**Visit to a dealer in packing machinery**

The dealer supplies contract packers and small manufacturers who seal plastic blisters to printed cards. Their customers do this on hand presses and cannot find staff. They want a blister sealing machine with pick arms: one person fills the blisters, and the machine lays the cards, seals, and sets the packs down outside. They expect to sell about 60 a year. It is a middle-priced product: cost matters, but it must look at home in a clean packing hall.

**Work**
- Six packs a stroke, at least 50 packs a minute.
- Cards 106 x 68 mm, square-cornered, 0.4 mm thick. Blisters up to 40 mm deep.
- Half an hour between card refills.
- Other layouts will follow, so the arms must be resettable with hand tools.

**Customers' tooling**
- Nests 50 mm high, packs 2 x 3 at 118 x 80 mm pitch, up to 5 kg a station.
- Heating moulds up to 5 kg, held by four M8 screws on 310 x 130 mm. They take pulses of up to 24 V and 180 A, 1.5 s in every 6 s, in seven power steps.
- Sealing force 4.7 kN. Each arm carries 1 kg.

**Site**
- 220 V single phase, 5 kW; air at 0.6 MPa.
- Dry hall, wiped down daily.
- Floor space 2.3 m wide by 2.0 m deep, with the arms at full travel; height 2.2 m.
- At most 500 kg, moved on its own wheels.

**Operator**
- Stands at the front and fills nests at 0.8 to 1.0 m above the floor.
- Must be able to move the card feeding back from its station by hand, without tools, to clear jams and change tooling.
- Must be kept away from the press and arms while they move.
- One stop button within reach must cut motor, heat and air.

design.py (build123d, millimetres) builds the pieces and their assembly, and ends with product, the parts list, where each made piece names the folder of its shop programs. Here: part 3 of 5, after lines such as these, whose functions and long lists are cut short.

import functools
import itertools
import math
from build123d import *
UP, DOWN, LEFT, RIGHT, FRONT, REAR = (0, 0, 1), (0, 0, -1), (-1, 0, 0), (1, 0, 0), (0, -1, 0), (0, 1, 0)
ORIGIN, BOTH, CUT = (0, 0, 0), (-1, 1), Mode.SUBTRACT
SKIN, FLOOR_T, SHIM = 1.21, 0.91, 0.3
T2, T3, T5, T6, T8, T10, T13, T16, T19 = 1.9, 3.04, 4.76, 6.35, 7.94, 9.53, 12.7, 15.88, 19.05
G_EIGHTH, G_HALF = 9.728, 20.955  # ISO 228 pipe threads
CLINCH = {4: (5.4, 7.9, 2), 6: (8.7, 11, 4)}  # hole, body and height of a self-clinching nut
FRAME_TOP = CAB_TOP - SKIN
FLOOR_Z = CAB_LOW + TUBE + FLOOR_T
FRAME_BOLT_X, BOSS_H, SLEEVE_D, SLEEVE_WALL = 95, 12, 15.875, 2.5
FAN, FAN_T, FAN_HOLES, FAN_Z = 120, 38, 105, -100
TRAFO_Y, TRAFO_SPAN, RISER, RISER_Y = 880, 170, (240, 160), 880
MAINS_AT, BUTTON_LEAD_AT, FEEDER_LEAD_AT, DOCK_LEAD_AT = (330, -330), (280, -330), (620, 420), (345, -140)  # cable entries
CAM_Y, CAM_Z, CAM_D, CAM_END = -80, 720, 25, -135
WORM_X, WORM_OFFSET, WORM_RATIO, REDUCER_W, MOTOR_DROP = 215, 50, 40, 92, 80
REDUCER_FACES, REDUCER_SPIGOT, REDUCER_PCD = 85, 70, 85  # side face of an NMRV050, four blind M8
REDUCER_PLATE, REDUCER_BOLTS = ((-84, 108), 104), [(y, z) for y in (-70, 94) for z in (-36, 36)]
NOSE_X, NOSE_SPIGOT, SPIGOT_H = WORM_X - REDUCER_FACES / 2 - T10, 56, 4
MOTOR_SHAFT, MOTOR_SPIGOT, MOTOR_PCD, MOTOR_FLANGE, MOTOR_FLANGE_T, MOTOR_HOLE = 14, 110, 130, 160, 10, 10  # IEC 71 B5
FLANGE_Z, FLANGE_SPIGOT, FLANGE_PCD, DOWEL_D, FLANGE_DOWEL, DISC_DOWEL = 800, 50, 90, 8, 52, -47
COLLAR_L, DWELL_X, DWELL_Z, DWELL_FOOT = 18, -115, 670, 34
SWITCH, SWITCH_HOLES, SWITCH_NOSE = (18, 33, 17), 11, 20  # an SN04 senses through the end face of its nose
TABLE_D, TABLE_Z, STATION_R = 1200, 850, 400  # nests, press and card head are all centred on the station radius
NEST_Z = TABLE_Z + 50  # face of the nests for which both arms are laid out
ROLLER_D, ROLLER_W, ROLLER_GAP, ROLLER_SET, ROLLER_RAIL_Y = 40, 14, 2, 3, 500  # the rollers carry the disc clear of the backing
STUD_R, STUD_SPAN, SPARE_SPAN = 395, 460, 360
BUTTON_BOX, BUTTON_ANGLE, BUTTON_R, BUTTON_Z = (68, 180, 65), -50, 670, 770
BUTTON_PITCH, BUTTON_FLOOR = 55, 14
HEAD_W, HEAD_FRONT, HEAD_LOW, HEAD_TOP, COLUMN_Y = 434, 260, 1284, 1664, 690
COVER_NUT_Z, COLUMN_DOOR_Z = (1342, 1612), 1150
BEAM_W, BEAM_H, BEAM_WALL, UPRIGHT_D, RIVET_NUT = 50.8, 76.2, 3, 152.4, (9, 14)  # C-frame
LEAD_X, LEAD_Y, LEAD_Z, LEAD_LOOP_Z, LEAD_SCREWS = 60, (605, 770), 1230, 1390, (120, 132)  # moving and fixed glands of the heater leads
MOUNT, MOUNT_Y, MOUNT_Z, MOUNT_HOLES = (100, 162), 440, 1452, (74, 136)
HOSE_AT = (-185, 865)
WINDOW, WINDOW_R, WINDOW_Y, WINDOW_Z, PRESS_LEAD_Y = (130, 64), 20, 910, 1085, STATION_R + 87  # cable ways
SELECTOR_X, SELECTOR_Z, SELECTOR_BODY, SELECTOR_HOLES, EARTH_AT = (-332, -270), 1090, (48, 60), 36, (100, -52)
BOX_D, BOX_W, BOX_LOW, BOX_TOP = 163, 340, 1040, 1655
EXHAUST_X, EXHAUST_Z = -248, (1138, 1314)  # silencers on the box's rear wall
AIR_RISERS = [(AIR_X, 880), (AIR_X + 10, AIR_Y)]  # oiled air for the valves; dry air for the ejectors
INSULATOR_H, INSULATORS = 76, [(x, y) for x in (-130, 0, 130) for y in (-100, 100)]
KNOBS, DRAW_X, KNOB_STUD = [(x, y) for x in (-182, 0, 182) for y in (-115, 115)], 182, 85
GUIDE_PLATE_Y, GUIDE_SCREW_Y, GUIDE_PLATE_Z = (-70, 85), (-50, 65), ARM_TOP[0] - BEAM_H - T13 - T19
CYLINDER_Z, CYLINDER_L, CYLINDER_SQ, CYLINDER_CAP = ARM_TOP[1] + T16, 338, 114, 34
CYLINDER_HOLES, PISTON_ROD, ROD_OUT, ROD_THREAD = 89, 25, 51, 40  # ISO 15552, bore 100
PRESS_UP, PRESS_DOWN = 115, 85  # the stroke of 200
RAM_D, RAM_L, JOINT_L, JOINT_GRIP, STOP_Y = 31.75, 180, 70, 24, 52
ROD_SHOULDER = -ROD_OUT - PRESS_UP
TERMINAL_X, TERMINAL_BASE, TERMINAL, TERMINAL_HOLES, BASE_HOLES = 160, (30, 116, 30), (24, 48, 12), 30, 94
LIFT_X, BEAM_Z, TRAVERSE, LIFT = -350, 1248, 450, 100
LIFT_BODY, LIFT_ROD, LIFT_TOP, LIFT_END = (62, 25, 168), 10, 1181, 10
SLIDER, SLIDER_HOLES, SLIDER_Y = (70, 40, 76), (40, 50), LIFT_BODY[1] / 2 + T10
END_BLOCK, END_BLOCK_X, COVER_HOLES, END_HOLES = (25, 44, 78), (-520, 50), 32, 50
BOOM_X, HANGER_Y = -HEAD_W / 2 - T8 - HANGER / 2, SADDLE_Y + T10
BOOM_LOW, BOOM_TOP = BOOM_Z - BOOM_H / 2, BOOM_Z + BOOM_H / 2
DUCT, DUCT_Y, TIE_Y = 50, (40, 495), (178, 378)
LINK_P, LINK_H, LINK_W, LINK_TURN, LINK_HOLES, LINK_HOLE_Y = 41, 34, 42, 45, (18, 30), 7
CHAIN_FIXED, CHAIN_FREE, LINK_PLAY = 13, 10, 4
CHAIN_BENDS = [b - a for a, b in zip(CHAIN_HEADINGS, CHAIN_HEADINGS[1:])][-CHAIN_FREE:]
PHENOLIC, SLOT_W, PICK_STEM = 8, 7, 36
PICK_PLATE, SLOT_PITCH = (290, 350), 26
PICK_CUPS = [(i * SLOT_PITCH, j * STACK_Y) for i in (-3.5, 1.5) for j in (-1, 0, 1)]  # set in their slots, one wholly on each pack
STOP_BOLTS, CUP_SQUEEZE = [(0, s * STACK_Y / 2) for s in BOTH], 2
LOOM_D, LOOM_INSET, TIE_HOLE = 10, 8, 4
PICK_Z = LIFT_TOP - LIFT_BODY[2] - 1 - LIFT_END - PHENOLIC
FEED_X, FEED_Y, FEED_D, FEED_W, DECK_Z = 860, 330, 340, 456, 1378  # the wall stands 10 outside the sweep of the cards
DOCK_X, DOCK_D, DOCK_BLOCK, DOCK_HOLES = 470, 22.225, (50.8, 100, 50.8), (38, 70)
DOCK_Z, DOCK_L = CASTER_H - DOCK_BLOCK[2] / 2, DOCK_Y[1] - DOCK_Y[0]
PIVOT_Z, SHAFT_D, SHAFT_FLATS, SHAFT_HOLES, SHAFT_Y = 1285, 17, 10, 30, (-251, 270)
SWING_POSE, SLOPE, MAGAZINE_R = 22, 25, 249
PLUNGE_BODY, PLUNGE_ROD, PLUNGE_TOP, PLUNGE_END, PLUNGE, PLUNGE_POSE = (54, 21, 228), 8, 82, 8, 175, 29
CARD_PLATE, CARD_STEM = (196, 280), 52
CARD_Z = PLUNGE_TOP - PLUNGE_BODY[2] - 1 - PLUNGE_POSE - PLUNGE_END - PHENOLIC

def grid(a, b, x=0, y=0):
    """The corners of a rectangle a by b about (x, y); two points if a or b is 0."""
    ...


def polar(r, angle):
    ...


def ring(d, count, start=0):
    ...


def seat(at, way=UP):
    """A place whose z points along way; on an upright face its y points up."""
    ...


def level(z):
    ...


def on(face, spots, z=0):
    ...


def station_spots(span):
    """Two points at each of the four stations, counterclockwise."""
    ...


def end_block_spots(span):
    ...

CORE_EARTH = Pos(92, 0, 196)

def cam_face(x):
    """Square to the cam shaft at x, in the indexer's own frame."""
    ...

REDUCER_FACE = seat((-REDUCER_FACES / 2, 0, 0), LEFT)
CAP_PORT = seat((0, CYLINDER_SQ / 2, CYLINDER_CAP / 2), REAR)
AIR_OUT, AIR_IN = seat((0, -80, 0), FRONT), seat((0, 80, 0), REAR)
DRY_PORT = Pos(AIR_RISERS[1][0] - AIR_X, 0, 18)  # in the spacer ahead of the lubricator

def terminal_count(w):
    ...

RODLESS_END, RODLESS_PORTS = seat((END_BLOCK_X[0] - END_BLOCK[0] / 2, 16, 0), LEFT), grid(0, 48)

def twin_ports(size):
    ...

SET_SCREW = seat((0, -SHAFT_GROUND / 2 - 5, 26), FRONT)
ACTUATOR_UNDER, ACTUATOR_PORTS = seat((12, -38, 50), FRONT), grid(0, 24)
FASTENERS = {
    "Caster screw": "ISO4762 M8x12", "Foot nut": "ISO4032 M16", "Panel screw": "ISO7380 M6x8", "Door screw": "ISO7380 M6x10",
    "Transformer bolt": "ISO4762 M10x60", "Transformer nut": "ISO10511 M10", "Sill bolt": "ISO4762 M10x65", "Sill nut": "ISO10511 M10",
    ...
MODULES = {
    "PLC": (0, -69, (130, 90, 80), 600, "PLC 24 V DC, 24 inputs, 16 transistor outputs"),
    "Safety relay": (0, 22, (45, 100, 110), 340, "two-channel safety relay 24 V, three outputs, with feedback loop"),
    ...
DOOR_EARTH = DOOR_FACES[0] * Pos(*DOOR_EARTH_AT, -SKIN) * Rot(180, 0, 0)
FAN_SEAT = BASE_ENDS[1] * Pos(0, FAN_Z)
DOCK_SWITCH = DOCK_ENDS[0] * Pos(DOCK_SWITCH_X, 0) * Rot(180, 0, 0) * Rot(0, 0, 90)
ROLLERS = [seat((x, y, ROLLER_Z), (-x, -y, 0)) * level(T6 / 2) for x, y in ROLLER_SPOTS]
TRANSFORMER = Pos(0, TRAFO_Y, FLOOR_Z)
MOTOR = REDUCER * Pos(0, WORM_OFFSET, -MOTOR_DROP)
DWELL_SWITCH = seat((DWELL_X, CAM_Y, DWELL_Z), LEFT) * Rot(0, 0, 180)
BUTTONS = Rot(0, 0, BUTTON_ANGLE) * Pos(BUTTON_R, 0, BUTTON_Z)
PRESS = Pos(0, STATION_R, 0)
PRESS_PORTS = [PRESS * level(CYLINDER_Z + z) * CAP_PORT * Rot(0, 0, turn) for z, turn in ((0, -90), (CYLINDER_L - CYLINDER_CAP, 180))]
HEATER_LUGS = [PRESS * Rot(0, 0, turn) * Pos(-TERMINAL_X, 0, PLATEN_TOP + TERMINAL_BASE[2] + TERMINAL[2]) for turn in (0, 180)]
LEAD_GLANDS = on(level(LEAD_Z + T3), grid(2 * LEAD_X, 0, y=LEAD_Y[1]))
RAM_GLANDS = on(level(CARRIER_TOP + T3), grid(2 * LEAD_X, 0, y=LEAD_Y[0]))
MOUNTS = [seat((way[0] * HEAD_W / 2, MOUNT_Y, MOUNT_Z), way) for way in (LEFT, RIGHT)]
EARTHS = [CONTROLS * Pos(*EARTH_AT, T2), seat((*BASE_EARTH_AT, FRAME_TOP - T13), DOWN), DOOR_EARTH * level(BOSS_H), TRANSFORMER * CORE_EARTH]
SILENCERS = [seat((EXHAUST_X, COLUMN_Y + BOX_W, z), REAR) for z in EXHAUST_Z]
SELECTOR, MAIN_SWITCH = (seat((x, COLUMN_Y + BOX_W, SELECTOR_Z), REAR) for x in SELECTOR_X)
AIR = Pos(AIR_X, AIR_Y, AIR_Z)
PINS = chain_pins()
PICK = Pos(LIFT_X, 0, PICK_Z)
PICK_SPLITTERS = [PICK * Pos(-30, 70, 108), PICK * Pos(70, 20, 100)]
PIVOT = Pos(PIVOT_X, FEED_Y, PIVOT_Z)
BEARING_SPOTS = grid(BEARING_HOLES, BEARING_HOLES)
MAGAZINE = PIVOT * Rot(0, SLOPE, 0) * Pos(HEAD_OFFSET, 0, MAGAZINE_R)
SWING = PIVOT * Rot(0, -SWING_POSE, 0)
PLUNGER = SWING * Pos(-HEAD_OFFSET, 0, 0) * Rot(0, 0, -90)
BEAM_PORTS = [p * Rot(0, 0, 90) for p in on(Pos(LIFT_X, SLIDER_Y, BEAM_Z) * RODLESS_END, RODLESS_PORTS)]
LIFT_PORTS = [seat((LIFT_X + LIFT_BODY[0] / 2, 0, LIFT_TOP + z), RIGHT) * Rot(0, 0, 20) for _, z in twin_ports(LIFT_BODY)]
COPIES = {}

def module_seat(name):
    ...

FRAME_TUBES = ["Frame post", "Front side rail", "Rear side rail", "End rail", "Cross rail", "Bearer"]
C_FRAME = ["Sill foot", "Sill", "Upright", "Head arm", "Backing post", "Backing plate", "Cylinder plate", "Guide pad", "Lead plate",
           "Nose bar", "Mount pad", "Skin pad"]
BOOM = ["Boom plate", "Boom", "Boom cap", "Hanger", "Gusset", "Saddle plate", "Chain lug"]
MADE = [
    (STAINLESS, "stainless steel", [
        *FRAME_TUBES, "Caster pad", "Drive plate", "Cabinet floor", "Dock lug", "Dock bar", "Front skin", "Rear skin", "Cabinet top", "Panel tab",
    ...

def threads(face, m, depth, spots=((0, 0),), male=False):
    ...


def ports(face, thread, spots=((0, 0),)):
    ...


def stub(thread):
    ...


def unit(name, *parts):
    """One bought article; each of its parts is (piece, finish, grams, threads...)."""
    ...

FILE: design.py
def pieces():
    under = seat(ORIGIN, DOWN)
    table = {name: {"folder": name.lower().replace(" ", "_"), "material": material, "finish": finish} for material, finish, names in MADE for name in names}
    table["Table disc"]["threads"] = threads(level(T10), 6, T10, station_spots(STUD_SPAN))
    table["Nose bar"]["threads"] = threads(level(T8), 8, T8, grid(0, COVER_NUT_Z[1] - COVER_NUT_Z[0]))
    table["Carrier plate"]["threads"] = threads(level(T13), 12, T13, [(0, STOP_Y)]) + threads(level(T13), 8, T13, KNOBS)
    table |= {name: {"bought": size, "finish": "zinc steel"} for name, size in FASTENERS.items()}
    table |= {name: {"bought": bought, "finish": "light grey plastic", "grams": grams} for name, (*_, grams, bought) in MODULES.items()}
    for article in (
        unit("swivel castor 75 mm, 150 kg", ("Caster", "zinc steel", 400), ("Caster wheel", "black plastic", 150)),
        unit("swivel castor 75 mm with brake, 150 kg", ("Feeder caster", "zinc steel", 400), ("Feeder wheel", "black plastic", 150)),
        unit("levelling foot M16 x 130, pad 64", ("Foot", "brass", 400, threads(level(150), 16, 120, male=True))),
        unit("stainless weld nut M6 x 12, round", ("Wall boss", "stainless steel", 16, threads(level(BOSS_H), 6, BOSS_H))),
        unit("grommet 22 x 14", ("Cable grommet", "black rubber", 4)),
        unit("grommet 40 x 33 for 9.5 mm plate", ("Floor grommet", "black rubber", 10)),
        unit("grommet 40 x 33 for 6.4 mm plate", ("Deck grommet", "black rubber", 9)),
        unit("cable gland M20 x 1.5, long thread, grips 6 to 12 mm", ("Gland", "black plastic", 12, threads(level(0), 20, 15, male=True))),
        unit("rivet nut M6 x 14, flush head", ("Rivet nut", "zinc steel", 4, threads(level(RIVET_NUT[1]), 6, RIVET_NUT[1]))),
        unit("grommet 34 x 29", ("Hose grommet", "black rubber", 6)),
        unit("edge grommet strip for 1.2 mm sheet, 600 long", ("Edge grommet", "black rubber", 12)),
        unit("edge grommet strip for 1.2 mm sheet, 770 long", ("Riser grommet", "black rubber", 15)),
        unit("fan 120 x 38, 24 V 7 W, 190 m3/h", ("Fan", "black plastic", 290)),
        unit("seven-step cam switch 230 V 32 A",
             ("Tap selector", "black plastic", 260, threads(level(-SKIN), 4, 10, grid(SELECTOR_HOLES, SELECTOR_HOLES)))),
        unit("two-pole main switch 230 V 32 A, lockable",
             ("Main switch", "#c8202a plastic", 180, threads(level(-SKIN), 4, 10, grid(SELECTOR_HOLES, SELECTOR_HOLES)))),
        unit("ring lug M6 for 4 mm2, angled", ("Earth lug", "brass", 3)),
        unit("tube lug M8 for 35 mm2", ("Heater lug", "copper", 14)),
        unit("serrated lock washer DIN 6798 A 6.4", ("Earth lock washer", "zinc steel", 0.3)),
        unit("large washer ISO 7093, 6.4 x 18 x 1.6", ("Terminal washer", "zinc steel", 3)),
        unit("sensor junction box 24 V, six M8 sockets", ("Sensor box", "black plastic", 90)),
        unit("snap-in flush pull 36 x 92", ("Door pull", "grey plastic", 15)),
        unit("pulse heating transformer 220 V 5 kVA at 25 % duty, seven taps, safety-isolated 24 V secondary, earthed screen, thermal cut-out",
             ("Transformer", "dark grey paint", 22000, threads(CORE_EARTH, 6, 12))),
        unit("cam indexer gearbox 80DF, 4 stops, 270 degree cam, tapered roller bearings, 150 N m",
             ("Indexer housing", "#3c5a78 paint", 17000, threads(cam_face(NOSE_X), 8, 14, REDUCER_BOLTS)),
             ("Indexer turret", "steel", 6000, threads(level(FLANGE_Z - FRAME_TOP), 10, 18, ring(FLANGE_PCD, 6))), ("Indexer cam", "steel", 3400)),
        unit("reducer NMRV050 1:40, worm gearbox with slip clutch (NMRL050) set to 75 N m, input IEC 71 B5 with M8 threads",
             ("Reducer case", "#3c5a78 paint", 2400, threads(REDUCER_FACE, 8, 12, ring(REDUCER_PCD, 4, 45)),
              threads(seat((0, WORM_OFFSET, -MOTOR_DROP), DOWN), 8, 12, ring(MOTOR_PCD, 4, 45))),
             ("Reducer wheel", "bronze", 1000), ("Reducer worm", "steel", 500)),
        unit("brake motor IEC 71 B5, three-phase 220 V 0.37 kW 1400 rpm, brake 4 N m", ("Motor stator", "#3c5a78 paint", 6500), ("Motor rotor", "steel", 2200)),
        unit("track roller 40 x 14 on M10 stud, polyamide tyre on sealed ball bearings, 800 N",
             ("Roller stud", "zinc steel", 35, threads(level(0), 10, 22, male=True)), ("Roller wheel", "white plastic", 45)),
        unit("flanged linear ball bush SWF24UU, 1 1/2 inch, greased and sealed", ("Guide bush", "steel", 1350)),
        unit("exhaust silencer on bulkhead push-in fitting M20 x 1.5, 12 mm tube", ("Silencer", "black plastic", 45, threads(level(0), 20, 15, male=True))),
        unit("push-in fitting G1/8, 6 mm tube", ("Dry air fitting", "steel", 10, stub(G_EIGHTH))),
        unit("conical spring washer DIN 6796, 8.4 x 18 x 2", ("Lug washer", "zinc steel", 3)),
        unit("one-piece clamp collar 7/8 inch with its screw", ("Dock collar", "blackened steel", 100)),
        unit("stop bolt M6 x 40 with urethane tip", ("Pick stop", "zinc steel", 11, threads(level(49), 6, 40, male=True))),
        unit("stop bolt M6 x 55 with urethane tip", ("Card stop", "zinc steel", 14, threads(level(64), 6, 55, male=True))),
        unit("cable tie 2.5 x 100", ("Tube tie", "black plastic", 0.3)),
        unit("inductive proximity switch SN04-N 24 V, range 4 mm, with 5 m lead", ("Dock switch", "#f08a30 plastic", 30)),
        unit("inductive proximity switch SN04-N 24 V", ("Dwell switch", "#f08a30 plastic", 30)),
        unit("inductive proximity switch SN04-N2 24 V", ("Swing switch", "#f08a30 plastic", 30)),
        unit("button station 24 V: two-channel emergency stop and two push buttons, 22 mm",
             ("Button base", "grey plastic", 160, threads(under, 5, BUTTON_FLOOR - 1, grid(0, 2 * BUTTON_PITCH)), threads(under, 20, BUTTON_FLOOR)),
             ("Button lid", "#f0c814 plastic", 90), ("Stop button", "#c8202a plastic", 60), ("Start button", "#2a8040 plastic", 35)),
        unit("air cylinder ISO 15552 100 x 200, cushioned, with pilot check valve and two reed switches",
             ("Press cylinder", "aluminium", 3300, threads(under, 10, 18, grid(CYLINDER_HOLES, CYLINDER_HOLES)), ports(CAP_PORT, G_HALF)),
             ("Cylinder cap", "#c9bba5 paint", 800, ports(CAP_PORT, G_HALF)),
             ("Press piston", "chrome", 1800, threads(level(ROD_SHOULDER), 20, ROD_THREAD, male=True))),
        unit("floating joint M20 x 1.5", ("Floating joint", "blackened steel", 700, threads(level(JOINT_L), 20, 28), threads(level(0), 20, 36, male=True))),
        unit("stand-off insulator SM-76, M8 inserts", ("Insulator", "#a8141e plastic", 190, threads(level(INSULATOR_H), 8, 20), threads(under, 8, 20))),
        unit("star knob screw M8 x 85", ("Levelling knob", "black plastic", 55, threads(level(KNOB_STUD), 8, KNOB_STUD, male=True))),
        unit("rubber buffer ring 21.5 x 38 x 8", ("Dock buffer", "black rubber", 8)),
        unit("star knob screw M8 x 30", ("Dock knob", "black plastic", 35, threads(level(30), 8, 30, male=True))),
        unit("air filter, regulator and lubricator AC4010 G1/2 with gauge and a G1/8 branch spacer ahead of the lubricator",
             ("Air unit", "#9a9888 paint", 1200, ports(AIR_IN, G_HALF), ports(AIR_OUT, G_HALF), ports(DRY_PORT, G_EIGHTH)),
             ("Air knob", "black plastic", 120), ("Air gauge", "black plastic", 70), ("Gauge dial", "white plastic", 5)),
        unit("push-in elbow G1/2, 10 mm tube", ("Air elbow", "black plastic", 55, stub(G_HALF))),
        unit("push-in fitting G1/2, 10 mm tube", ("Air inlet", "steel", 45, stub(G_HALF))),
        unit("push-in throttle elbow G1/2, 10 mm tube", ("Press elbow", "black plastic", 95, stub(G_HALF))),
        unit("push-in throttle fitting G1/8, 6 mm tube", ("Swing fitting", "steel", 14, stub(G_EIGHTH))),
        unit("touch screen 7 inch 24 V 8 W in wall case", ("Touch screen", "dark grey plastic", 900)),
        unit("DIN rail TH35 x 7.5", ("DIN rail", "zinc steel", 90)),
        unit("guided rodless air cylinder 25 x 450 with shock absorbers and two reed switches",
             ("Rodless cylinder", "aluminium", 2300, threads(seat((0, 2, 0), FRONT), 5, 12, end_block_spots(COVER_HOLES)),
              threads(seat((0, END_BLOCK[1] - 12, 0), FRONT), 6, 14, end_block_spots(END_HOLES)), ports(RODLESS_END, G_EIGHTH, RODLESS_PORTS)),
             ("Rodless slider", "aluminium", 600, threads(seat(ORIGIN, FRONT), 5, 13, grid(*SLIDER_HOLES)))),
        unit("push-in throttle elbow G1/8, 6 mm tube", ("Beam elbow", "black plastic", 18, stub(G_EIGHTH))),
        unit("push-in throttle elbow M5, 6 mm tube", ("Lift elbow", "#28388c plastic", 12, stub(5))),
        unit("push-in throttle elbow M5, 4 mm tube", ("Plunge elbow", "black plastic", 12, stub(5))),
        unit("twin-rod air cylinder TN20 x 100 with three reed switches",
             ("Lift cylinder", "aluminium", 560, ports(seat((LIFT_BODY[0] / 2, 0, 0), RIGHT), 5, twin_ports(LIFT_BODY))),
             ("Lift rods", "blackened steel", 280, threads(level(LIFT_END), 5, LIFT_END, grid(LIFT_BODY[0] - 12, 0)))),
        unit("twin-rod air cylinder TN16 x 175 with three reed switches",
             ("Plunge cylinder", "aluminium", 545, ports(seat((-PLUNGE_BODY[0] / 2, 0, 0), LEFT), 5, twin_ports(PLUNGE_BODY))),
             ("Plunge rods", "chrome", 210, threads(level(PLUNGE_END), 5, PLUNGE_END, grid(PLUNGE_BODY[0] - 12, 0)))),
        unit("bellows suction cup 28 on M6 stem, barb for 4 x 2.5 tube", ("Pick cup", "#e6e2d6 plastic", 14, threads(level(14), 6, 14, male=True))),
        unit("suction cup 16 on sprung M6 stem, 6 of travel, barb for 4 x 2.5 tube", ("Card cup", "steel", 14, threads(level(14), 6, 14, male=True))),
        unit("reducing push-in branch, two 6 mm ends, six 4 mm outlets, three plugged", ("Pick splitter", "#28388c plastic", 12)),
        unit("reducing push-in branch, two 6 mm ends, six 4 mm outlets, spare ports plugged", ("Card splitter", "#28388c plastic", 12)),
        unit("push-in Y for three 6 mm tubes", ("Vacuum splitter", "black plastic", 8)),
        unit("rubber-lined steel P-clip DIN 3016, 22 x 25, for M10", ("Hose clip", "blackened steel", 30)),
        unit("cable chain 25 x 28, pitch 41, R50, with end links",
             ("Chain anchor", "#1c1f28 plastic", 14), ("Chain link", "#1c1f28 plastic", 22), ("Chain end", "#1c1f28 plastic", 14)),
        unit("self-clinching nut SP-M4, hardened stainless, for stainless sheet",
             ("Chain end nut", "stainless steel", 0.7, threads(level(CLINCH[4][2]), 4, CLINCH[4][2] + 0.9))),
        unit("PVC trunking 50 x 50 with end cap", ("Trunking", "white plastic", 190)),
        unit("cable tie 4.8 x 300", ("Cable tie", "black plastic", 2)),
        unit("four-bolt flange bearing SBF203, 17 mm, sealed",
             ("Bearing housing", "grey paint", 300), ("Bearing insert", "steel", 100, threads(SET_SCREW, 4, 5))),
        unit("rack-and-pinion air rotary actuator 63 mm, 180 degrees, adjustable buffers, two reed switches",
             ("Swing actuator", "aluminium", 2500, threads(under, 10, 18, BEARING_SPOTS), ports(ACTUATOR_UNDER, G_EIGHTH, ACTUATOR_PORTS)),
             ("Swing pinion", "steel", 600)),
        unit("diamond locating pin 8 m6 x 18, head 7.96 x 10, hardened", ("Flange dowel", "steel", 9)),
        unit("parallel key DIN 6885 A 5 x 5 x 28", ("Key", "steel", 5)),
    ):
        table |= article
    table["Dock buffer"]["material"] = "rubber"
    return table


# ---------------------------------------------------------------- bodies, joins and joints

def each(*names):
    """All copies of these pieces; a name that ends in a number stands for itself."""
    return [copy for name in names for copy in ([f"{name}-{k + 1}" for k in range(len(COPIES[name]))] if name in COPIES else [name])]


def some(name, first, last):
    return [f"{name}-{k}" for k in range(first, last + 1)]


def shape_of(copy):
    name, _, number = copy.rpartition("-")
    return COPIES[name][int(number) - 1]


def axis_of(location, way=UP):
    return [round(v, 6) for v in (location * Pos(way)).position - location.position]


@functools.cache
def extent(copy):
    box = shape_of(copy).bounding_box()
    return list(zip(box.min, box.max))

def welds(these, those):
    """A weld wherever a copy of these lies against a copy of those."""
    def meet(a, b):
        laps = sorted(min(p[1], q[1]) - max(p[0], q[0]) for p, q in zip(extent(a), extent(b)))
        return laps[0] > -0.05 and laps[1] > 1
    return [[a, b, "weld"] for a, b in sorted({tuple(sorted((a, b))) for a in each(*these) for b in each(*those) if a != b and meet(a, b)})]


def joined(copies, to, how="weld"):
    return [[copy, to, how] for copy in each(*copies)]


def joins():
    return [
        # TIG on stainless, with the skins stitched to the frame; MIG on the C-frame, the boom and the feeder
        *welds(FRAME_TUBES, [*FRAME_TUBES, "Drive plate", "Dock lug"]),
        *welds(["Caster pad", "Cabinet floor"], FRAME_TUBES[1:4]), *welds(["Bearer sleeve"], ["Bearer"]),
        *joined([*some("Panel tab", 1, 8), *some("Frame post", 1, 4), "Cabinet top", "Rear skin"], "Front skin-1"),
        *joined([*some("Panel tab", 9, 16), *some("Frame post", 3, 6), "Cabinet top"], "Rear skin-1"),
        *joined(["Guard boss", "Column apron", "Roller stand", "Cross rail-4", *some("Bearer", 3, 4)], "Cabinet top-1"),
        *joined(["Guard rim", "Guard bracket", "Button shelf"], "Guard skirt-1"),
        *welds(C_FRAME, C_FRAME),
        *welds(BOOM, BOOM),
        *joined(["Column lid", "Head hood", "Control box", *some("Wall boss", 1, 6), *some("Panel tab", 17, 20)], "Column skin-1"),
        *joined(["Box roof", "Box floor", "Door frame"], "Control box-1"), *joined(["Door rib", "Wall boss-7"], "Door-1"),
        ["Column lid-1", "Head hood-1", "weld"], ["Door seal-1", "Door frame-1", "glue"],
        *joined([*some("Feeder tab", 1, 8), "Feeder floor", "Feeder deck", "Feeder skin-2"], "Feeder skin-1"),
        *joined([*some("Feeder tab", 9, 16), "Feeder floor", "Feeder deck"], "Feeder skin-2"),
        *[[f"{name}-1", f"DIN rail-{rail + 1}", "snap"] for name, (rail, *_) in MODULES.items()],
        *[[pull, door, "snap"] for pull, door in zip(each("Door pull"), each("Door"))],
        *joined(some("Cable grommet", 1, 2), "Box floor-1", "snap"), ["Cable grommet-3", "Cabinet floor-1", "snap"],
        ["Floor grommet-1", "Feeder floor-1", "snap"], ["Deck grommet-1", "Feeder deck-1", "snap"],
        *[[grommet, wall, "snap"] for grommet, wall in zip(each("Hose grommet", "Edge grommet"), each("Rear skin", "Column lid", "Head hood", "Column skin"))],
        ["Riser grommet-1", "Cabinet top-1", "snap"],
        *[[a, b, "snap"] for a, b in zip(each("Chain anchor", "Chain link"), some("Chain link", 1, CHAIN_FIXED))],
        *joined(["Cable tie"], "Boom-1", "tie"), *joined(["Cable tie"], "Trunking-1", "tie"), *joined(["Tube tie"], "Pick plate-1", "tie"),
        *joined(["Flange dowel", "Disc dowel"], "Table hub-1", "press"),
        ["Key-1", "Swing shaft-1", "press"], *joined(["Dock buffer"], "Dock bar-1", "press"), ["Dock collar-1", "Dock bar-1", "clamp"],
        *joined(["Rail nut", "Earth nut"], "Control plate-1", "press"), *joined(["Chain end nut"], "Chain bracket-1", "press"),
        *joined(some("Rivet nut", 1, 2), "Upright-1", "crimp"), *joined(some("Rivet nut", 3, 4), "Upright-2", "crimp"),
    ]


def bodies():
    return {
        "frame": each("Frame post"),
        "table": each("Indexer turret", "Table hub", "Hub screw", "Flange dowel", "Disc dowel", "Table disc", "Hub cap", "Cap screw", "Mould clamp",
                      "Clamp stud", "Wing nut", "Heel screw"),
        "cam": each("Indexer cam", "Reducer wheel", "Dwell collar", "Dwell flag"),
        "rotor": each("Motor rotor", "Reducer worm"),
        "ram": each("Press piston", "Floating joint", "Ram", "Guide rod", "Carrier plate", "Rod screw", "Stop rod", "Stop lock nut", "Stop nut",
                    "Levelling knob", "Draw bolt", "Levelling plate", "Insulator", "Insulator top screw", "Platen", "Insulator screw", "Cloth screw",
                    "Terminal base", "Terminal washer", "Terminal base screw", "Heater terminal", "Terminal screw", "Heater lug", "Lug bolt", "Joint nut",
                    "Lug washer", "Lead bracket", "Lead bracket screw", *some("Gland", 6, 7), *some("Gland nut", 5, 6)),
        "carriage": each("Rodless slider", "Lift plate", "Chain bracket", "Slider screw", "Lift cylinder", "Lift elbow", "Lift screw", "Chain end",
                         "Chain end screw", "Chain end nut"),
        "picker": each("Lift rods", "Pick plate", "Pick plate screw", "Pick cup", "Pick cup nut", "Pick splitter", "Tube tie", "Pick stop",
                       *some("Stop bolt nut", 1, 4)),
        "feeder": each("Feeder floor", "Dock block", "Dock block screw", "Dock knob", "Feeder caster", "Feeder wheel", "Feeder caster screw",
                       "Feeder skin", "Feeder tab", "Feeder deck", "Narrow panel", "Wide panel", "Feeder panel screw", "Foot bar", "Foot bar screw",
                       "Cheek", "Cheek screw", "Tie bar", "Ledge", "Magazine plate", "Magazine screw", "Magazine rod", "Card tab",
                       "Magazine rod screw", "Bearing housing", "Bearing bolt", "Bearing nut", "Swing actuator", "Actuator screw", "Switch plate",
                       "Swing switch", "Swing switch screw", "Sensor box", "Sensor box screw", "Swing fitting", "Floor grommet", "Deck grommet",
                       "Dock flag", "Dock flag screw", "Hose clip", "Vacuum splitter", "Feeder ballast", "Ballast screw"),
        "swing arm": each("Swing shaft", "Bearing insert", "Swing pinion", "Key", "Swing collar", "Swing flag", "Swing plate", "Shaft screw",
                          "Bearing set screw", "Plunge cylinder", "Plunge elbow", "Plunge screw"),
        "card head": each("Plunge rods", "Card plate", "Card plate screw", "Card cup", "Card cup nut", "Card splitter", "Card stop",
                          *some("Stop bolt nut", 5, 8)),
        **{f"roller {k}": [wheel] for k, wheel in enumerate(each("Roller wheel"), 1)},
        **{f"link {k}": [f"Chain link-{CHAIN_FIXED + k}"] for k in range(1, CHAIN_FREE + 1)},
    }


def chain_pose(rolled):
    """The carriage's travel and the turn of each free pin when the chain's loop has rolled on by so many links."""
    whole, part = int(rolled), rolled % 1

    def bends(middle):
        ends = 180 - 3 * middle
        return ([0] * whole + [(1 - part) * ends, middle, middle, middle, part * ends] + [0] * CHAIN_FREE)[:CHAIN_FREE]

    def tip(middle):
        return sum((Vector(polar(LINK_P, 180 + turn)) for turn in itertools.accumulate(bends(middle))), Vector())

    span, middle = PINS[-1] - PINS[CHAIN_FIXED], LINK_TURN
    for _ in range(20):  # the loop tightens until its lower run is level with the carriage
        middle += (span.Z - tip(middle).Y) / 3
    return {"traverse": round(span.X - tip(middle).X, 3), **{f"chain {k}": round(a - b, 3) for k, (a, b) in enumerate(zip(bends(middle), CHAIN_BENDS), 1)}}


def joints():
    def joint(name, kind, fixed, moves, at, axis, **more):
        return {"name": name, "type": kind, "on": fixed, "moves": moves, "at": at, "axis": axis, **more}
    return [
        joint("table", "hinge", "frame", "table", (0, 0, FLANGE_Z), UP),
        joint("cam shaft", "hinge", "frame", "cam", (0, CAM_Y, CAM_Z), RIGHT),
        joint("motor", "hinge", "frame", "rotor", MOTOR.position, UP),
        *[joint(f"roller {k}", "hinge", "frame", f"roller {k}", (roller * level(ROLLER_GAP + ROLLER_W / 2)).position, axis_of(roller))
          for k, roller in enumerate(ROLLERS, 1)],
        joint("press", "slide", "frame", "ram", (0, STATION_R, GUIDE_PLATE_Z), DOWN, range=[-PRESS_UP, PRESS_DOWN]),
        joint("traverse", "slide", "frame", "carriage", (LIFT_X, SLIDER_Y + SLIDER[1] / 2 + 2, BEAM_Z), LEFT, range=[0, TRAVERSE]),
        joint("lift", "slide", "carriage", "picker", (LIFT_X, 0, LIFT_TOP - LIFT_BODY[2]), DOWN, range=[0, LIFT]),
        # The feeder is rolled by hand from where it is parked against the collar that sets its station, and clamped
        joint("dock", "slide", "frame", "feeder", (DOCK_X, FEED_Y, DOCK_Z), FRONT, range=[0, FEED_Y], holds_by=["Dock knob-1", "Dock bar-1"]),
        joint("swing", "hinge", "feeder", "swing arm", PIVOT.position, FRONT, range=[-SWING_POSE, 180 - SLOPE - SWING_POSE], after={"plunge": -PLUNGE_POSE}),
        joint("plunge", "slide", "swing arm", "card head", PLUNGER.position, axis_of(SWING, DOWN), range=[-PLUNGE_POSE, PLUNGE - PLUNGE_POSE]),
        *[joint(f"chain {k}", "hinge", f"link {k - 1}" if k > 1 else "frame", f"link {k}", PINS[CHAIN_FIXED + k - 1], FRONT,
                range=[-LINK_PLAY - bend, LINK_TURN + LINK_PLAY - bend], limp=True) for k, bend in enumerate(CHAIN_BENDS, 1)],
    ]


def show():
    def carry(marks, start, end):
        """The carriage runs with its chain, while the feeder swings from start to end."""
        return [{"move": {**chain_pose(rolled), "swing": start + (end - start) * n / len(marks)}, "seconds": 0.025, "steady": True}
                for n, rolled in enumerate(marks, 1)]

    marks = [k / 8 for k in range(44)] + [(TRAVERSE - 2) / 2 / LINK_P]
    magazine = 180 - SLOPE - SWING_POSE
    pick_stops, card_stops = PICK_Z - PICK_STEM + CUP_SQUEEZE, CARD_Z - CARD_STEM + CUP_SQUEEZE
    return [
        {"move": {"dock": FEED_Y, "press": -PRESS_UP, "plunge": -PLUNGE_POSE}, "seconds": 0.9},
        {"move": {"table": 90, "swing": magazine}, "seconds": 1.6},
        {"move": {"press": PRESS_DOWN, "lift": pick_stops - NEST_Z, "plunge": MAGAZINE_R + card_stops}, "seconds": 0.8},
        {"move": {"lift": 0, "plunge": -PLUNGE_POSE}, "seconds": 0.4},
        *carry(marks[1:], magazine, -SWING_POSE),
        {"move": {"lift": LIFT, "plunge": PIVOT_Z - NEST_Z + card_stops}, "seconds": 0.7},
        {"move": {"lift": 0, "plunge": 0, "press": 0}, "seconds": 0.6},
        *carry(marks[-2::-1], -SWING_POSE, 0),
    ]


# ---------------------------------------------------------------- order of assembly

def put(names, way=UP, travel=80):
    return {"put": names if names[0][0] == "@" else each(*names), "from": way, "travel": travel}


def bring(names, *path):
    return {"put": names if names[0][0] == "@" else each(*names), "path": path}


def first(*names):
    return {"put": each(*names)}


def group(name, *steps):
    return {"group": name, "steps": steps}


def insert(*names, way=UP, travel=None):
    """Each copy comes along its own axis; those of a piece that point the same way share a step."""
    steps = []
    for name in names:
        ways = {}
        for copy in each(name):
            ways.setdefault(tuple(axis_of(shape_of(copy).location, way)), []).append(copy)
        steps += [put(copies, axis, travel or round(max(b - a for a, b in extent(copies[0]))) + 10) for axis, copies in ways.items()]
    return steps


def tabbed(name, skin, tabs):
    return group(name, first(skin), *insert(*tabs, way=DOWN, travel=10))


def stop_bolts(name, nut, below):
    """Each bolt comes up through its plate with the lower nut on it; nut is the number of the head's first."""
    steps = []
    for k, bolt in enumerate(each(name), nut):
        steps += [group(f"stop {k}", first(bolt), *insert(f"Stop bolt nut-{k}", way=DOWN, travel=30)), put([f"@stop {k}"], below, 30)]
    return [*steps, *insert(*some("Stop bolt nut", nut + 2, nut + 3))]


def order():
    # Each weldment is finished and coated before anything is screwed to it; cables and tubes go in before the panels
    slope_up, head_up, head_left = axis_of(MAGAZINE), axis_of(SWING), axis_of(SWING, LEFT)
    base = [
        first("Frame post"),
        put([*some("Front side rail", 1, 2), *some("Rear side rail", 1, 2)], UP, 600), put(["End rail", *some("Bearer", 1, 2)], UP, 600),
        put(some("Bearer sleeve", 1, 4)), put(["Caster pad", "Dock lug"], DOWN), put(["Cabinet floor"], UP, 600),
        put([*some("Front side rail", 3, 4), *some("Rear side rail", 3, 4)]), put(["Cross rail", *some("Bearer", 3, 4)]),
        put(["Drive plate", *some("Bearer sleeve", 5, 8)]),
        tabbed("front skin", "Front skin", some("Panel tab", 1, 8)), put(["@front skin"], (-1, -1, 0), 1300),
        tabbed("rear skin", "Rear skin", some("Panel tab", 9, 16)), put(["@rear skin"], (1, 1, 0), 1300),
        put(["Cabinet top"]), put(["Guard boss", "Column apron", "Roller stand"]),
        put(some("Gland", 1, 2)), bring(some("Gland nut", 1, 2), (0, 0, -150), (0, -300, 0)),
        put(["Caster", "Caster wheel"], DOWN), *insert("Caster screw"),
        *[step for k in range(1, 5) for step in (group(f"foot {k}", first(f"Foot-{k}"), put([f"Foot nut-{k}"])), put([f"@foot {k}"], DOWN, 100))],
        group("transformer", first("Transformer"), *insert("Earth lock washer-4", "Earth lug-4", "Earth screw-4")),
        bring(["@transformer"], (0, 0, 70), (0, 500, 0)), bring(["Transformer bolt"], (0, 0, 280), (0, 500, 0)), *insert("Transformer nut"),
    ]
    drive = [
        group("gear motor", first("Reducer case", "Reducer wheel", "Reducer worm"), put(["Motor stator", "Motor rotor"], DOWN),
              *[bring([screw], (0, 0, -22), (x, y, 0)) for screw, (x, y) in zip(each("Motor screw"), ring(MOTOR_PCD, 4, 45))],
              put(["Reducer plate"], LEFT), *insert("Reducer plate screw")),
        group("drive", first("Indexer housing", "Indexer turret", "Indexer cam"), put(["@gear motor"], RIGHT, 250), *insert("Reducer screw"),
              put(["Dwell collar"], LEFT), *insert("Dwell flag")),
        put(["@drive"], UP, 400), *insert("Indexer screw"),
        group("dwell switch", first("Dwell bracket"), put(["Dwell switch"], LEFT), *insert("Dwell switch screw")),
        bring(["@dwell switch"], (-12, 0, 0), (0, 0, 0.5), (-40, 0, 0), (0, 0, 200)), *insert("Dwell bracket screw"),
        group("hub", first("Table hub"), put(["Flange dowel"], DOWN)), put(["@hub"]), *insert("Hub screw", travel=70), put(["Disc dowel"]),
        *[put([f"Roller stud-{k}", f"Roller wheel-{k}"], axis_of(roller), 30) for k, roller in enumerate(ROLLERS, 1)], *insert("Roller nut"),
    ]
    column = [
        group("C-frame", first("Sill foot"), put(["Sill"]), put(["Upright", "Backing post"]), put(["Backing plate"], FRONT, 400), put(["Head arm"], FRONT, 500),
              put(["Cylinder plate"]), put(["Guide pad"], DOWN), put(["Lead plate"], FRONT, 400), put(["Nose bar"], FRONT),
              *insert("Mount pad", "Skin pad", "Rivet nut"), put(some("Gland", 3, 4)), put(some("Gland nut", 3, 4), DOWN),
              put(["Guide plate"], FRONT, 300), *insert("Guide plate screw")),
        put(["Riser grommet"]), put(["@C-frame"], UP, 200), *insert("Sill bolt", travel=300), *insert("Sill nut"),
        put(["Backing shim"]), put(["Backing facing"]), *insert("Facing screw"),
        bring(["Column front"], (0, -20, 0), (-500, 0, 0)), *insert("Column screw"),
        put(["Guide bush"], DOWN, 100), *insert("Bush screw"),
        group("control box", first("Control box"), put(["Door frame"], RIGHT, 200)),
        group("housing", first("Column skin"), put(some("Panel tab", 17, 20), FRONT, 400), put(some("Wall boss", 1, 6), LEFT),
              put(["@control box"], LEFT), put(["Box roof"]), put(["Box floor"], DOWN), put(["Column lid"]), put(["Head hood"], FRONT)),
        put(["@housing"], UP, 1100), *insert("Skin screw"),
    ]
    table = [
        group("guard", first("Guard skirt"), put(["Guard bracket"], DOWN), put(["Guard rim"]), put(["Button shelf"], axis_of(BUTTONS, RIGHT))),
        bring(["@guard"], (0, 0, 220), (0, -1200, 0)), *insert("Guard screw"),
        put(["Press cylinder", "Cylinder cap", "Press piston"], UP, 300), *insert("Cylinder screw"),
        bring(["Press elbow"], (0, 20, 0), (100, 0, 0), (0, -400, 0)),
        *[put([name], DOWN, 200) for name in ("Joint nut-1", "Floating joint", "Joint nut-2")],
        put(["Ram"], DOWN, 120), put(["Guide rod"], DOWN, 200),
        group("carrier", first("Carrier plate"), put(["Stop rod"]), put(["Stop lock nut"], UP, 330),
              put(["Lead bracket"]), *insert("Lead bracket screw"), put(some("Gland", 6, 7)), put(some("Gland nut", 5, 6), DOWN)),
        bring(["@carrier"], (0, 0, -175), (50, 0, 0), (0, -800, 0)), *insert("Rod screw"),
        *[bring([nut], (0, 0, 55), (50, 0, 0), (0, -400, 0)) for nut in each("Stop nut")],
        bring(["Table disc"], (0, 0, 30), (0, -1300, 0)), put(["Hub cap"]), *insert("Cap screw", "Clamp stud"),
        put(["Mould clamp"]), *insert("Heel screw", "Wing nut"),
        group("platen", first("Platen"), put(["Insulator", "Terminal base"]),
              *insert("Insulator screw", "Terminal washer", "Terminal base screw", "Cloth screw"),
              put(["Heater terminal"]), *insert("Terminal screw", "Heater lug", "Lug washer", "Lug bolt"),
              put(["Levelling plate"]), *insert("Insulator top screw")),
        put(["@platen"], FRONT, 1200), *insert("Draw bolt"), put(["Levelling knob"], UP, 60),
        *insert("Cover stud"), put(["Head cover"], FRONT), *insert("Cover nut"),
    ]
    unloader = [
        group("boom", first("Boom"), put(["Boom plate"], RIGHT), put(["Boom cap"], FRONT), put(["Hanger"], DOWN), put(["Gusset"], DOWN, 150),
              put(["Saddle plate"], FRONT), put(["Chain lug"], FRONT)),
        put(["@boom"], LEFT, 600), *insert("Boom screw"),
        group("beam", first("Beam bar"), put(["Rodless cylinder", "Rodless slider"], FRONT), *insert("Beam screw", "Beam elbow")),
        put(["@beam"], FRONT, 800), *insert("Saddle screw"),
        group("chain bracket", first("Chain bracket"), *insert("Chain end nut")),
        put(["Lift plate"], FRONT), put(["@chain bracket"], FRONT), *insert("Slider screw"), put(["Beam cover"], FRONT), *insert("Beam cover screw"),
        group("picker", first("Lift cylinder", "Lift rods"), put(["Pick plate"], DOWN), *insert("Pick plate screw"),
              put(["Pick cup"], DOWN), *insert("Pick cup nut"), *stop_bolts("Pick stop", 1, DOWN), *insert("Lift elbow")),
        put(["@picker"], FRONT, 800), *insert("Lift screw"), put(["Pick splitter"], UP, 30), {"put": each("Tube tie"), "in_place": "tied"},
        group("chain", first("Chain anchor"), *insert(*each("Chain link")[:CHAIN_FIXED], way=RIGHT, travel=40)), put(["@chain"], FRONT),
        *insert("Chain anchor screw"), *[{"put": [link], "in_place": "threaded"} for link in each("Chain link", "Chain end")[CHAIN_FIXED:]],
        *insert("Chain end screw"),
        put(["Trunking"], LEFT), {"put": each("Cable tie"), "in_place": "tied"},
    ]
    feeder = [
        tabbed("feeder front", "Feeder skin-1", some("Feeder tab", 1, 8)), tabbed("feeder rear", "Feeder skin-2", some("Feeder tab", 9, 16)),
        group("magazine", first("Magazine plate"), put(["Magazine rod"], slope_up), *insert("Card tab", way=DOWN), *insert("Magazine rod screw")),
        group("card head", first("Swing shaft"), put(["Swing plate"], head_left), *insert("Shaft screw"),
              put(["Plunge cylinder", "Plunge rods"], head_left), *insert("Plunge screw", "Plunge elbow"),
              *insert("Card plate", "Card cup", way=DOWN), *insert("Card plate screw", "Card cup nut"),
              *stop_bolts("Card stop", 5, axis_of(SWING, DOWN)),
              put(["Bearing housing-1", "Bearing insert-1"], FRONT), put(["Bearing housing-2", "Bearing insert-2"], REAR, 100),
              *insert("Bearing set screw", "Key")),
        group("feeder", first("Feeder floor"), put(["@feeder front"]), put(["@feeder rear"], (1, 1, 0), 600), put(["Feeder deck"]),
              put(["Feeder caster", "Feeder wheel"], DOWN), *insert("Feeder caster screw", "Floor grommet", "Deck grommet"),
              *[bring([weight], (0, 0, 90), (500, 0, 0)) for weight in each("Feeder ballast")], bring(["Ballast screw"], (0, 0, 110), (500, 0, 0)),
              put(["Foot bar", "Sensor box"]), *insert("Foot bar screw", "Sensor box screw"),
              put(["Cheek"]), put(["Tie bar", "Ledge"], UP, 200), *insert("Cheek screw"),
              put(["@card head"], DOWN, 150), put(["Switch plate"], FRONT), *insert("Bearing bolt", "Bearing nut"),
              put(["Swing actuator", "Swing pinion"], REAR), *insert("Hose clip", "Actuator screw", "Swing fitting"),
              put(["Swing collar"], FRONT), *insert("Swing flag"), put(["Swing switch"], FRONT), *insert("Swing switch screw"),
              put(["Card splitter"], head_up, 20), put(["Vacuum splitter"], DOWN, 20), put(["@magazine"], slope_up), *insert("Magazine screw"),
              *insert("Narrow panel", "Wide panel", travel=40), *insert("Feeder panel screw")),
        group("dock", first("Dock bar"), put(["Dock block"], REAR, 120), *insert("Dock buffer", "Dock collar", "Dock flag", "Dock flag screw")),
        put(["Dock switch"], REAR, 30), *insert("Dock switch screw"), put(["@dock"], RIGHT, 250), *insert("Dock bar screw"),
        put(["@feeder"], RIGHT, 600), *insert("Dock block screw", "Dock knob"),
    ]
    controls = [
        group("controls", first("Control plate"), *insert("Rail nut", "Earth nut"), put(["DIN rail"], LEFT), *insert("Rail screw"),
              put(list(MODULES), LEFT), *insert("Earth lock washer-1", "Earth lug-1", "Earth screw-1", travel=130)),
        *[bring([copy], (0, 0, -150), (0, -700, 0)) for copy in ("Earth lock washer-2", "Earth lug-2", "Earth screw-2")],
        *insert("Cable grommet", "Hose grommet"), bring(["Edge grommet"], (-30, 0, 0), (0, 0, 200), (-200, 0, 0)),
        put(["@controls"], LEFT, 250), *insert("Control plate screw", travel=250),
        bring(["Tap selector", "Main switch"], (0, -100, 0), (0, 0, 6), (-180, 0, 0)), *insert("Selector screw"),
        put(["Silencer"], REAR), bring(["Silencer nut"], (0, -16, 0), (-20, 0, 0), (0, -30, 0), (-200, 0, 0)),
        put(["Touch screen"], RIGHT, 40), *insert("Screen screw"),
        group("air unit", first("Air unit", "Air knob", "Air gauge", "Gauge dial"), *insert("Air elbow", "Air inlet", "Dry air fitting", travel=130)),
        put(["@air unit"], LEFT, 250), *insert("Air unit screw"),
        put(["Button base", "Button lid", "Stop button", "Start button"], UP, 120), *insert("Button box screw", "Gland-5"),
        group("fan", first("Fan panel"), put(["Fan"], FRONT), *insert("Fan screw", "Fan nut")), put(["@fan"], REAR),
        group("box door", first("Door-1"), put(["Door rib", "Wall boss-7"], RIGHT), *insert("Earth lock washer-3", "Earth lug-3", "Earth screw-3")),
        put(["Door seal"], LEFT), put(["@box door"], LEFT),
        *insert("End panel", "Vent panel", "Door-2", travel=60), *insert("Panel screw", "Door screw", "Door pull"),
    ]
    return base + drive + column + table + unloader + controls + feeder


# ---------------------------------------------------------------- cables and tubes

BLACK, BLUE, GREY, RED, GREEN = "black rubber", "#2a6fd0 plastic", "grey rubber", "#b02020 rubber", "#7fae2a rubber"
LANE_X, TIER = -HEAD_W / 2 - BOX_D + 19, 14  # wires run between the units and the door


def cable(d, finish, *route, radius=5):
    """route: corner points; a body's name before them says what carries them. Corners are rounded to radius, in diameters, or as far as they allow."""
    body, corners = "frame", []
    for item in route:
        if isinstance(item, str):
            body = item
        else:
            corners.append((body, item.position if isinstance(item, Location) else Vector(item)))
    legs = [b - a for (_, a), (_, b) in zip(corners, corners[1:])]
    bends = [0, *(math.tan(math.radians(a.get_angle(b)) / 2) + 0.01 for a, b in zip(legs, legs[1:])), 0]
    room = [leg.length / (a + b) for leg, a, b in zip(legs, bends, bends[1:])]
    through = [[*corners[0], legs[0].normalized()]]
    for k, (body, corner) in enumerate(corners[1:-1]):
        reach = bends[k + 1] * min(radius * d, room[k], room[k + 1])
        through += [[body, corner + leg.normalized() * s * reach, leg.normalized()] for s, leg in zip(BOTH, legs[k:])]
    through.append([*corners[-1], legs[-1].normalized()])
    kept = [a for a, b in zip(through, through[1:]) if (a[1] - b[1]).length > 2]
    return {"d": d, "finish": finish, "through": [through[0], *kept[1:], through[-1]]}


def terminal(name, k, side=-1):
    """From a unit's k-th terminal or port out to the lane."""
    w, h, depth = MODULES[name][2]
    at = (module_seat(name) * Pos((k - (terminal_count(w) - 1) / 2) * 10, side * (h / 2 - 7), 0.6 * depth)).position
    return [at, Vector(LANE_X, at.Y, at.Z)]


def to_column(name, k, x, y, z, tier=TIER):
    """From a terminal down the lane, through the window, and along the column at (x, y) to height z. Rising cables lie over falling ones."""
    height = WINDOW_Z + math.copysign(tier, z - WINDOW_Z)
    return [*terminal(name, k), (LANE_X, y, height), (x, y, height), (x, y, z)]


def into_elbow(port, run=40, k=1):
    return [port * Pos(0, 18 * k + run, 15 * k), port * Pos(0, 18 * k, 15 * k)]


def into_lug(earth, run):
    return [earth * Pos(11, 0, 14.6 + run), earth * Pos(11, 0, 14.6)]


def panel_wires():
    links = [
        (4, RED, ("Breaker", 1, 1), ("Contactor", 1, 1)), (4, BLUE, ("Breaker", 2, 1), ("Contactor", 2, 1)),
        (4, RED, ("Contactor", 1), ("Second contactor", 1)), (4, BLUE, ("Contactor", 2), ("Second contactor", 2)),
        *[(4, finish, ("Second contactor", k + 1, 1), (breaker, k, 1)) for breaker in ("Drive breaker", "Heat breaker") for k, finish in enumerate((RED, BLUE))],
        (4, RED, ("Drive breaker", 0), ("Inverter", 2, 1)), (4, BLUE, ("Drive breaker", 1), ("Inverter", 3, 1)),
        (4, RED, ("Heat breaker", 0), ("Heat monitor", 0)), (4, RED, ("Heat monitor", 1), ("Heat relay", 1)),
        (4, RED, ("Breaker", 1, 1), ("Control breaker", 0)), (4, BLUE, ("Breaker", 2, 1), ("Control breaker", 1)),
        (3, RED, ("Control breaker", 0, 1), ("Power supply", 0)), (3, BLUE, ("Control breaker", 1, 1), ("Power supply", 1)),
        (4, GREY, ("Power supply", 0, 1), ("PLC", 9, 1)), (3, GREY, ("Safety relay", 0, 1), ("PLC", 7, 1)),
        (4, GREY, ("Power supply", 1, 1), ("Safety relay", 1, 1)), (3, GREY, ("Power supply", 2, 1), ("Heat monitor", 1, 1)),
        (3, GREY, ("Heat monitor", 0, 1), ("Safety relay", 2, 1)),
        # Each contactor's lead has two cores for its coil and two for its mirror contact
        (4, GREY, ("Safety relay", 0), ("Contactor", 3, 1)), (4, GREY, ("Safety relay", 3, 1), ("Second contactor", 3, 1)),
        (3, GREY, ("Safety relay", 2), ("Valve manifold", 1, 1)), (3, GREY, ("Safety relay", 2), ("Vacuum ejectors", 0, 1)),  # dump valves
        (5, GREY, ("PLC", 10), ("Valve manifold", 5, 1)), (4, GREY, ("PLC", 9), ("Vacuum ejectors", 1, 1)),
        (4, GREY, ("PLC", 0), ("Inverter", 0, 1)), (3, GREY, ("PLC", 8), ("Heat relay", 0, 1)),
    ]
    switched = [
        (RED, ("Terminal strip", 0, 1), MAIN_SWITCH, 12, 45), (BLUE, ("Terminal strip", 1, 1), MAIN_SWITCH, 12, 55),
        (RED, ("Breaker", 1), MAIN_SWITCH, -12, 40), (BLUE, ("Breaker", 2), MAIN_SWITCH, -12, 50),
        (RED, ("Heat relay", 2), SELECTOR, 0, 45), (BLUE, ("Heat breaker", 1), SELECTOR, 0, 55),
    ]
    top = SELECTOR_BODY[0] / 2
    return [*(cable(d, finish, *terminal(*a), *terminal(*b)[::-1], radius=3.3) for d, finish, a, b in links),
            *(cable(4, finish, *terminal(*start), switch * Pos(switch.position.X - LANE_X, top + 28, -depth), switch * Pos(x, top + 24, -depth),
                    switch * Pos(x, top, -depth), radius=3.3) for finish, start, switch, x, depth in switched),
            cable(4, GREEN, *terminal("Terminal strip", 3), *into_lug(EARTHS[0], 114)),
            cable(4, GREEN, *terminal("Terminal strip", 3), DOOR_EARTH * Pos(50, -75, 18), DOOR_EARTH * Pos(55, -40, 110), *into_lug(EARTHS[2], 80))]


def heater_lead(s, fixed, moving, lug):
    """Gripped by a gland on the frame and one on the press; between them it rolls in a free arch, above the column front."""
    x, spring = s * LEAD_X, [(s * LEAD_X, y, LEAD_LOOP_Z) for y in LEAD_Y]
    rising = cable(12, RED, TRANSFORMER * Pos(s * 40, -20, 214), (s * 40, TRAFO_Y - 20, 460), (x, 825, 560), (x, 825, 900), fixed * level(-120), spring[1])
    falling = cable(12, RED, "ram", spring[0], (x, moving.position.Y, lug.position.Z + 6), lug * Pos(TERMINAL_X - LEAD_X, 0, 6), lug * Pos(38, 0, 6))
    return {**rising, "through": rising["through"] + falling["through"]}


def base_cables():
    trafo_top, (mx, my), (bx, by) = FLOOR_Z + 214, MAINS_AT, BUTTON_LEAD_AT
    taps, taps_y = (SELECTOR * Pos(0, -14, -SKIN - SELECTOR_BODY[1])).position, TRAFO_Y + 20
    return [
        cable(12, BLACK, *to_column("Terminal strip", 0, 70, 944, 520), (40, my, 520), (mx, my, 520), (mx, my, 760), (470, -300, 760), (470, -300, 590),
              (450, -490, 495), (317, -535, 555), (275, -590, 650), (292, -606, 872), (420, -555, 866), (545, -475, 864), (495, -408, 866),
              (275, -585, 876), (275, -615, 770), (322, -612, 644), (345, -610, 500), (255, -606, 505), (180, -612, 640), (196, -608, 875),
              (272, -628, 850), (240, -606, 745), (268, -612, 635), radius=7),
        cable(4, GREEN, *to_column("Terminal strip", 2, -20, 919, 570), *into_lug(EARTHS[1], 50)),
        cable(9, BLACK, *to_column("Inverter", 3, 20, 932, 560), (20, 150, 560), (305, 150, 542), MOTOR * Pos(90, 42, -98)),
        cable(4, GREY, *to_column("PLC", 3, -90, 924, 570), (-197, CAM_Y, 570), (-197, CAM_Y, DWELL_Z + 13), DWELL_SWITCH * Pos(0, -13, SWITCH[2])),
        cable(7, BLACK, *to_column("Safety relay", 1, -90, 887, 585), (-40, by, 560), (bx, by, 560), (bx, by, 790), (450, -275, 790), (450, -275, 620),
              BUTTONS * level(-150), BUTTONS * level(BUTTON_BOX[2] - 35)),
        cable(18, BLACK, taps, (taps.X, taps_y, taps.Z), (-55, taps_y, taps.Z), (-55, taps_y, trafo_top), radius=3.3),
        cable(4, GREY, *to_column("Power supply", 2, -105, 914, 560), FAN_SEAT * Pos(105, 40, -20), FAN_SEAT * Pos(FAN / 2, 40, -20)),
        cable(4, GREEN, *to_column("Terminal strip", 1, 50, 893, 560, tier=0), *into_lug(EARTHS[3], 80)),
        cable(3, GREY, *to_column("Safety relay", 3, 0, 903, trafo_top, tier=0)),
        cable(4, GREY, *to_column("PLC", 1, 50, 915, 480, tier=0), (340, 760, 480), (*DOCK_LEAD_AT, 260), (*DOCK_LEAD_AT, DOCK_Z),
              DOCK_SWITCH * Pos(0, 70, 8), DOCK_SWITCH * Pos(0, 13, 8)),
        *map(heater_lead, BOTH, LEAD_GLANDS, RAM_GLANDS, HEATER_LUGS),
        *[cable(4, finish, (268, -612, 635), *route) for finish, *route in (
            (BLUE, (250, -614, 618), (205, -618, 604)), (RED, (270, -614, 585), (288, -616, 545)), (GREEN, (284, -612, 600), (276, -618, 560)))],
    ]


def head_cables():
    valves, ejectors = (module_seat(name).position for name in ("Valve manifold", "Vacuum ejectors"))
    inlet, outlet = (valves.Z + s * MODULES["Valve manifold"][2][1] / 2 for s in BOTH)
    oiled, dry = AIR_RISERS
    reeds = PRESS * Pos(22, 60, CYLINDER_Z + CYLINDER_L - CYLINDER_CAP - 27)
    return [
        cable(10, BLUE, AIR * AIR_IN * level(28), AIR * Pos(0, 180, 0), AIR * Pos(160, 180, 0), (-110, 1120, 6), (200, 1130, 6), radius=7),
        cable(10, BLUE, *into_elbow(AIR * AIR_OUT, 35, 2)[::-1], (*oiled, 1000), (*oiled, inlet), radius=7),
        cable(6, BLACK, AIR * DRY_PORT * level(14), (*dry, BOX_LOW + 20), (dry[0], ejectors.Y, BOX_LOW + 20), (dry[0], ejectors.Y, inlet), radius=3.1),
        *[cable(12, BLACK, (EXHAUST_X, y, z), (EXHAUST_X, y, silencer.position.Z), silencer * level(-15), radius=3.1)
          for (y, z), silencer in zip(((valves.Y, inlet), (ejectors.Y + 12, outlet)), SILENCERS)],
        cable(10, BLUE, *to_column("Valve manifold", 9, -10, 870, 1622), (0, PRESS_LEAD_Y, 1622), into_elbow(PRESS_PORTS[1], k=2)[1], radius=3.2),
        cable(10, BLUE, *to_column("Valve manifold", 8, -90, 858, PRESS_PORTS[0].position.Z), *into_elbow(PRESS_PORTS[0], 54, 2)),
        cable(4, GREY, *to_column("PLC", 5, 22, 934, 1635), (10, PRESS_LEAD_Y, 1635), (10, PRESS_LEAD_Y, reeds.position.Z), reeds),
        cable(6, GREY, *to_column("PLC", 6, 100, 942, MOUNT_Z + 30), (100, 560, MOUNT_Z + 30), (150, MOUNT_Y, MOUNT_Z), MOUNTS[1]),
    ]


def cup_tubes(body, plate_at, cups, splitters):
    """Each cup's tube arches to an outlet of its own on the nearest branch."""
    tubes, barbs = [], on(plate_at, cups, 22)
    for branch in splitters:
        own = [cup for cup in barbs if min(splitters, key=lambda s: (s.position - cup.position).length) is branch]
        spots = sorted(((branch.inverse() * cup).position for cup in own), key=lambda spot: spot.Y)
        for s in BOTH:
            for y, spot in zip((-12, 0, 12), [spot for spot in spots if s * spot.X > 0]):
                route = [(s * 13, y, 0), (s * 40, y, 0), (spot.X, spot.Y, 0.3 * spot.Z), spot]
                tubes.append(cable(4, BLACK, body, *(branch * Pos(p) for p in route), radius=15))
    return tubes


def unloader_cables():
    duct_z = BOOM_TOP + DUCT / 2

    def to_boom(name, k, y, dx, dz):
        """Up the column, through the corrugated hose and the trunking, and out of its side."""
        return [*to_column(name, k, -150 + dx, y, 1400), (HOSE_AT[0] + dx, HOSE_AT[1] + dz, 1560), (HOSE_AT[0] + dx, HOSE_AT[1] + dz, 1692 + dz),
                *[Vector(p) + (dx, -0.6 * dz, dz) for p in ((-238, 672, 1691), (BOOM_X, 620, 1648), (BOOM_X, 585, 1499), (BOOM_X, 532, duct_z))],
                (BOOM_X + dx, 190, duct_z + dz), (-204 + dx, 125, duct_z + dz)]

    def through_chain(dy):
        side = Vector(0, dy, 0)
        route = [(-205, 56 + dy, duct_z - 20), (-205, 56 + dy, 1215), PINS[0] + side + (0, 0, -134), *[pin + side for pin in PINS[:3]]]
        for k, pin in enumerate(PINS[CHAIN_FIXED:-1], 1):
            route += [f"link {k}", pin + side]
        return [*route, "carriage", PINS[-1] + side + (22, 0, 0), (-385, 6 + dy, 1366), (-325, -22 + dy, 1335), (-285, -24 + dy, 1240)]

    def behind_beam(port, z):
        return [(-200, 125, 1400), (-200, 165, z), (-450, 130, z), *into_elbow(port, 55)]

    near, far = PICK_SPLITTERS[1], PICK_SPLITTERS[0]
    reeds = Pos(LIFT_X + END_BLOCK_X[1], SLIDER_Y + END_BLOCK[1] / 2, BEAM_Z - END_BLOCK[2] / 2)
    edge_x, edge_y = (v / 2 - LOOM_INSET for v in PICK_PLATE)
    rim = on(PICK, [(80, -110), (50, -edge_y), (-edge_x, -edge_y), (-edge_x, edge_y), (-10, edge_y)], PHENOLIC + LOOM_D / 2)
    loom = [near * Pos(0, -50, 0), *rim, far * Pos(0, 75, 0)]
    return [
        cable(26, "#ddd8c8 plastic", (-220, 735, 1692), (BOOM_X, 630, 1690), (BOOM_X, 575, duct_z), (BOOM_X, 470, duct_z), radius=3.3),
        cable(6, BLACK, *to_boom("Valve manifold", 7, 880, -6, 3), *through_chain(9), *into_elbow(LIFT_PORTS[0], 18)),
        cable(6, BLACK, *to_boom("Valve manifold", 6, 888, 0, 3), *through_chain(3), *into_elbow(LIFT_PORTS[1])),
        cable(6, BLACK, *to_boom("Vacuum ejectors", 0, 896, 6, 3), *through_chain(-3), (-262, 10, 1185), "picker",
              near * Pos(30, 80, 38), near * Pos(0, 80, 0), near * Pos(0, 20, 0)),
        cable(4, BLACK, *to_boom("PLC", 7, 904, 6, -3), *through_chain(-9), (LIFT_X + 12, -28, 1205), (LIFT_X + 12, -6, LIFT_TOP)),
        cable(6, BLACK, *to_boom("Valve manifold", 5, 912, 0, -3), *behind_beam(BEAM_PORTS[0], 1225)),
        cable(6, BLACK, *to_boom("Valve manifold", 4, 920, -6, -3), *behind_beam(BEAM_PORTS[1], 1240)),
        cable(4, BLACK, *to_boom("PLC", 2, 927, 0, 8), (-200, 125, 1400), (-200, 140, 1180), reeds * Pos(0, 60, -32), reeds * level(-32), reeds),
        cable(6, BLACK, "picker", near * Pos(0, -20, 0), *loom, far * Pos(0, 20, 0), radius=5),
        cable(LOOM_D, BLACK, "picker", *rim, radius=3),  # spiral wrap round that tube, where it is tied to the plate
        *cup_tubes("picker", PICK, PICK_CUPS[:3], [far]),
        *[cable(4, BLACK, "picker", near * Pos(13, y, 0), near * Pos(45, y, 0), barb * Pos(55, 0, 26), barb * level(18), barb, radius=10)
          for y, barb in zip((-12, 0, 12), on(PICK, PICK_CUPS[3:], 22))],
    ]
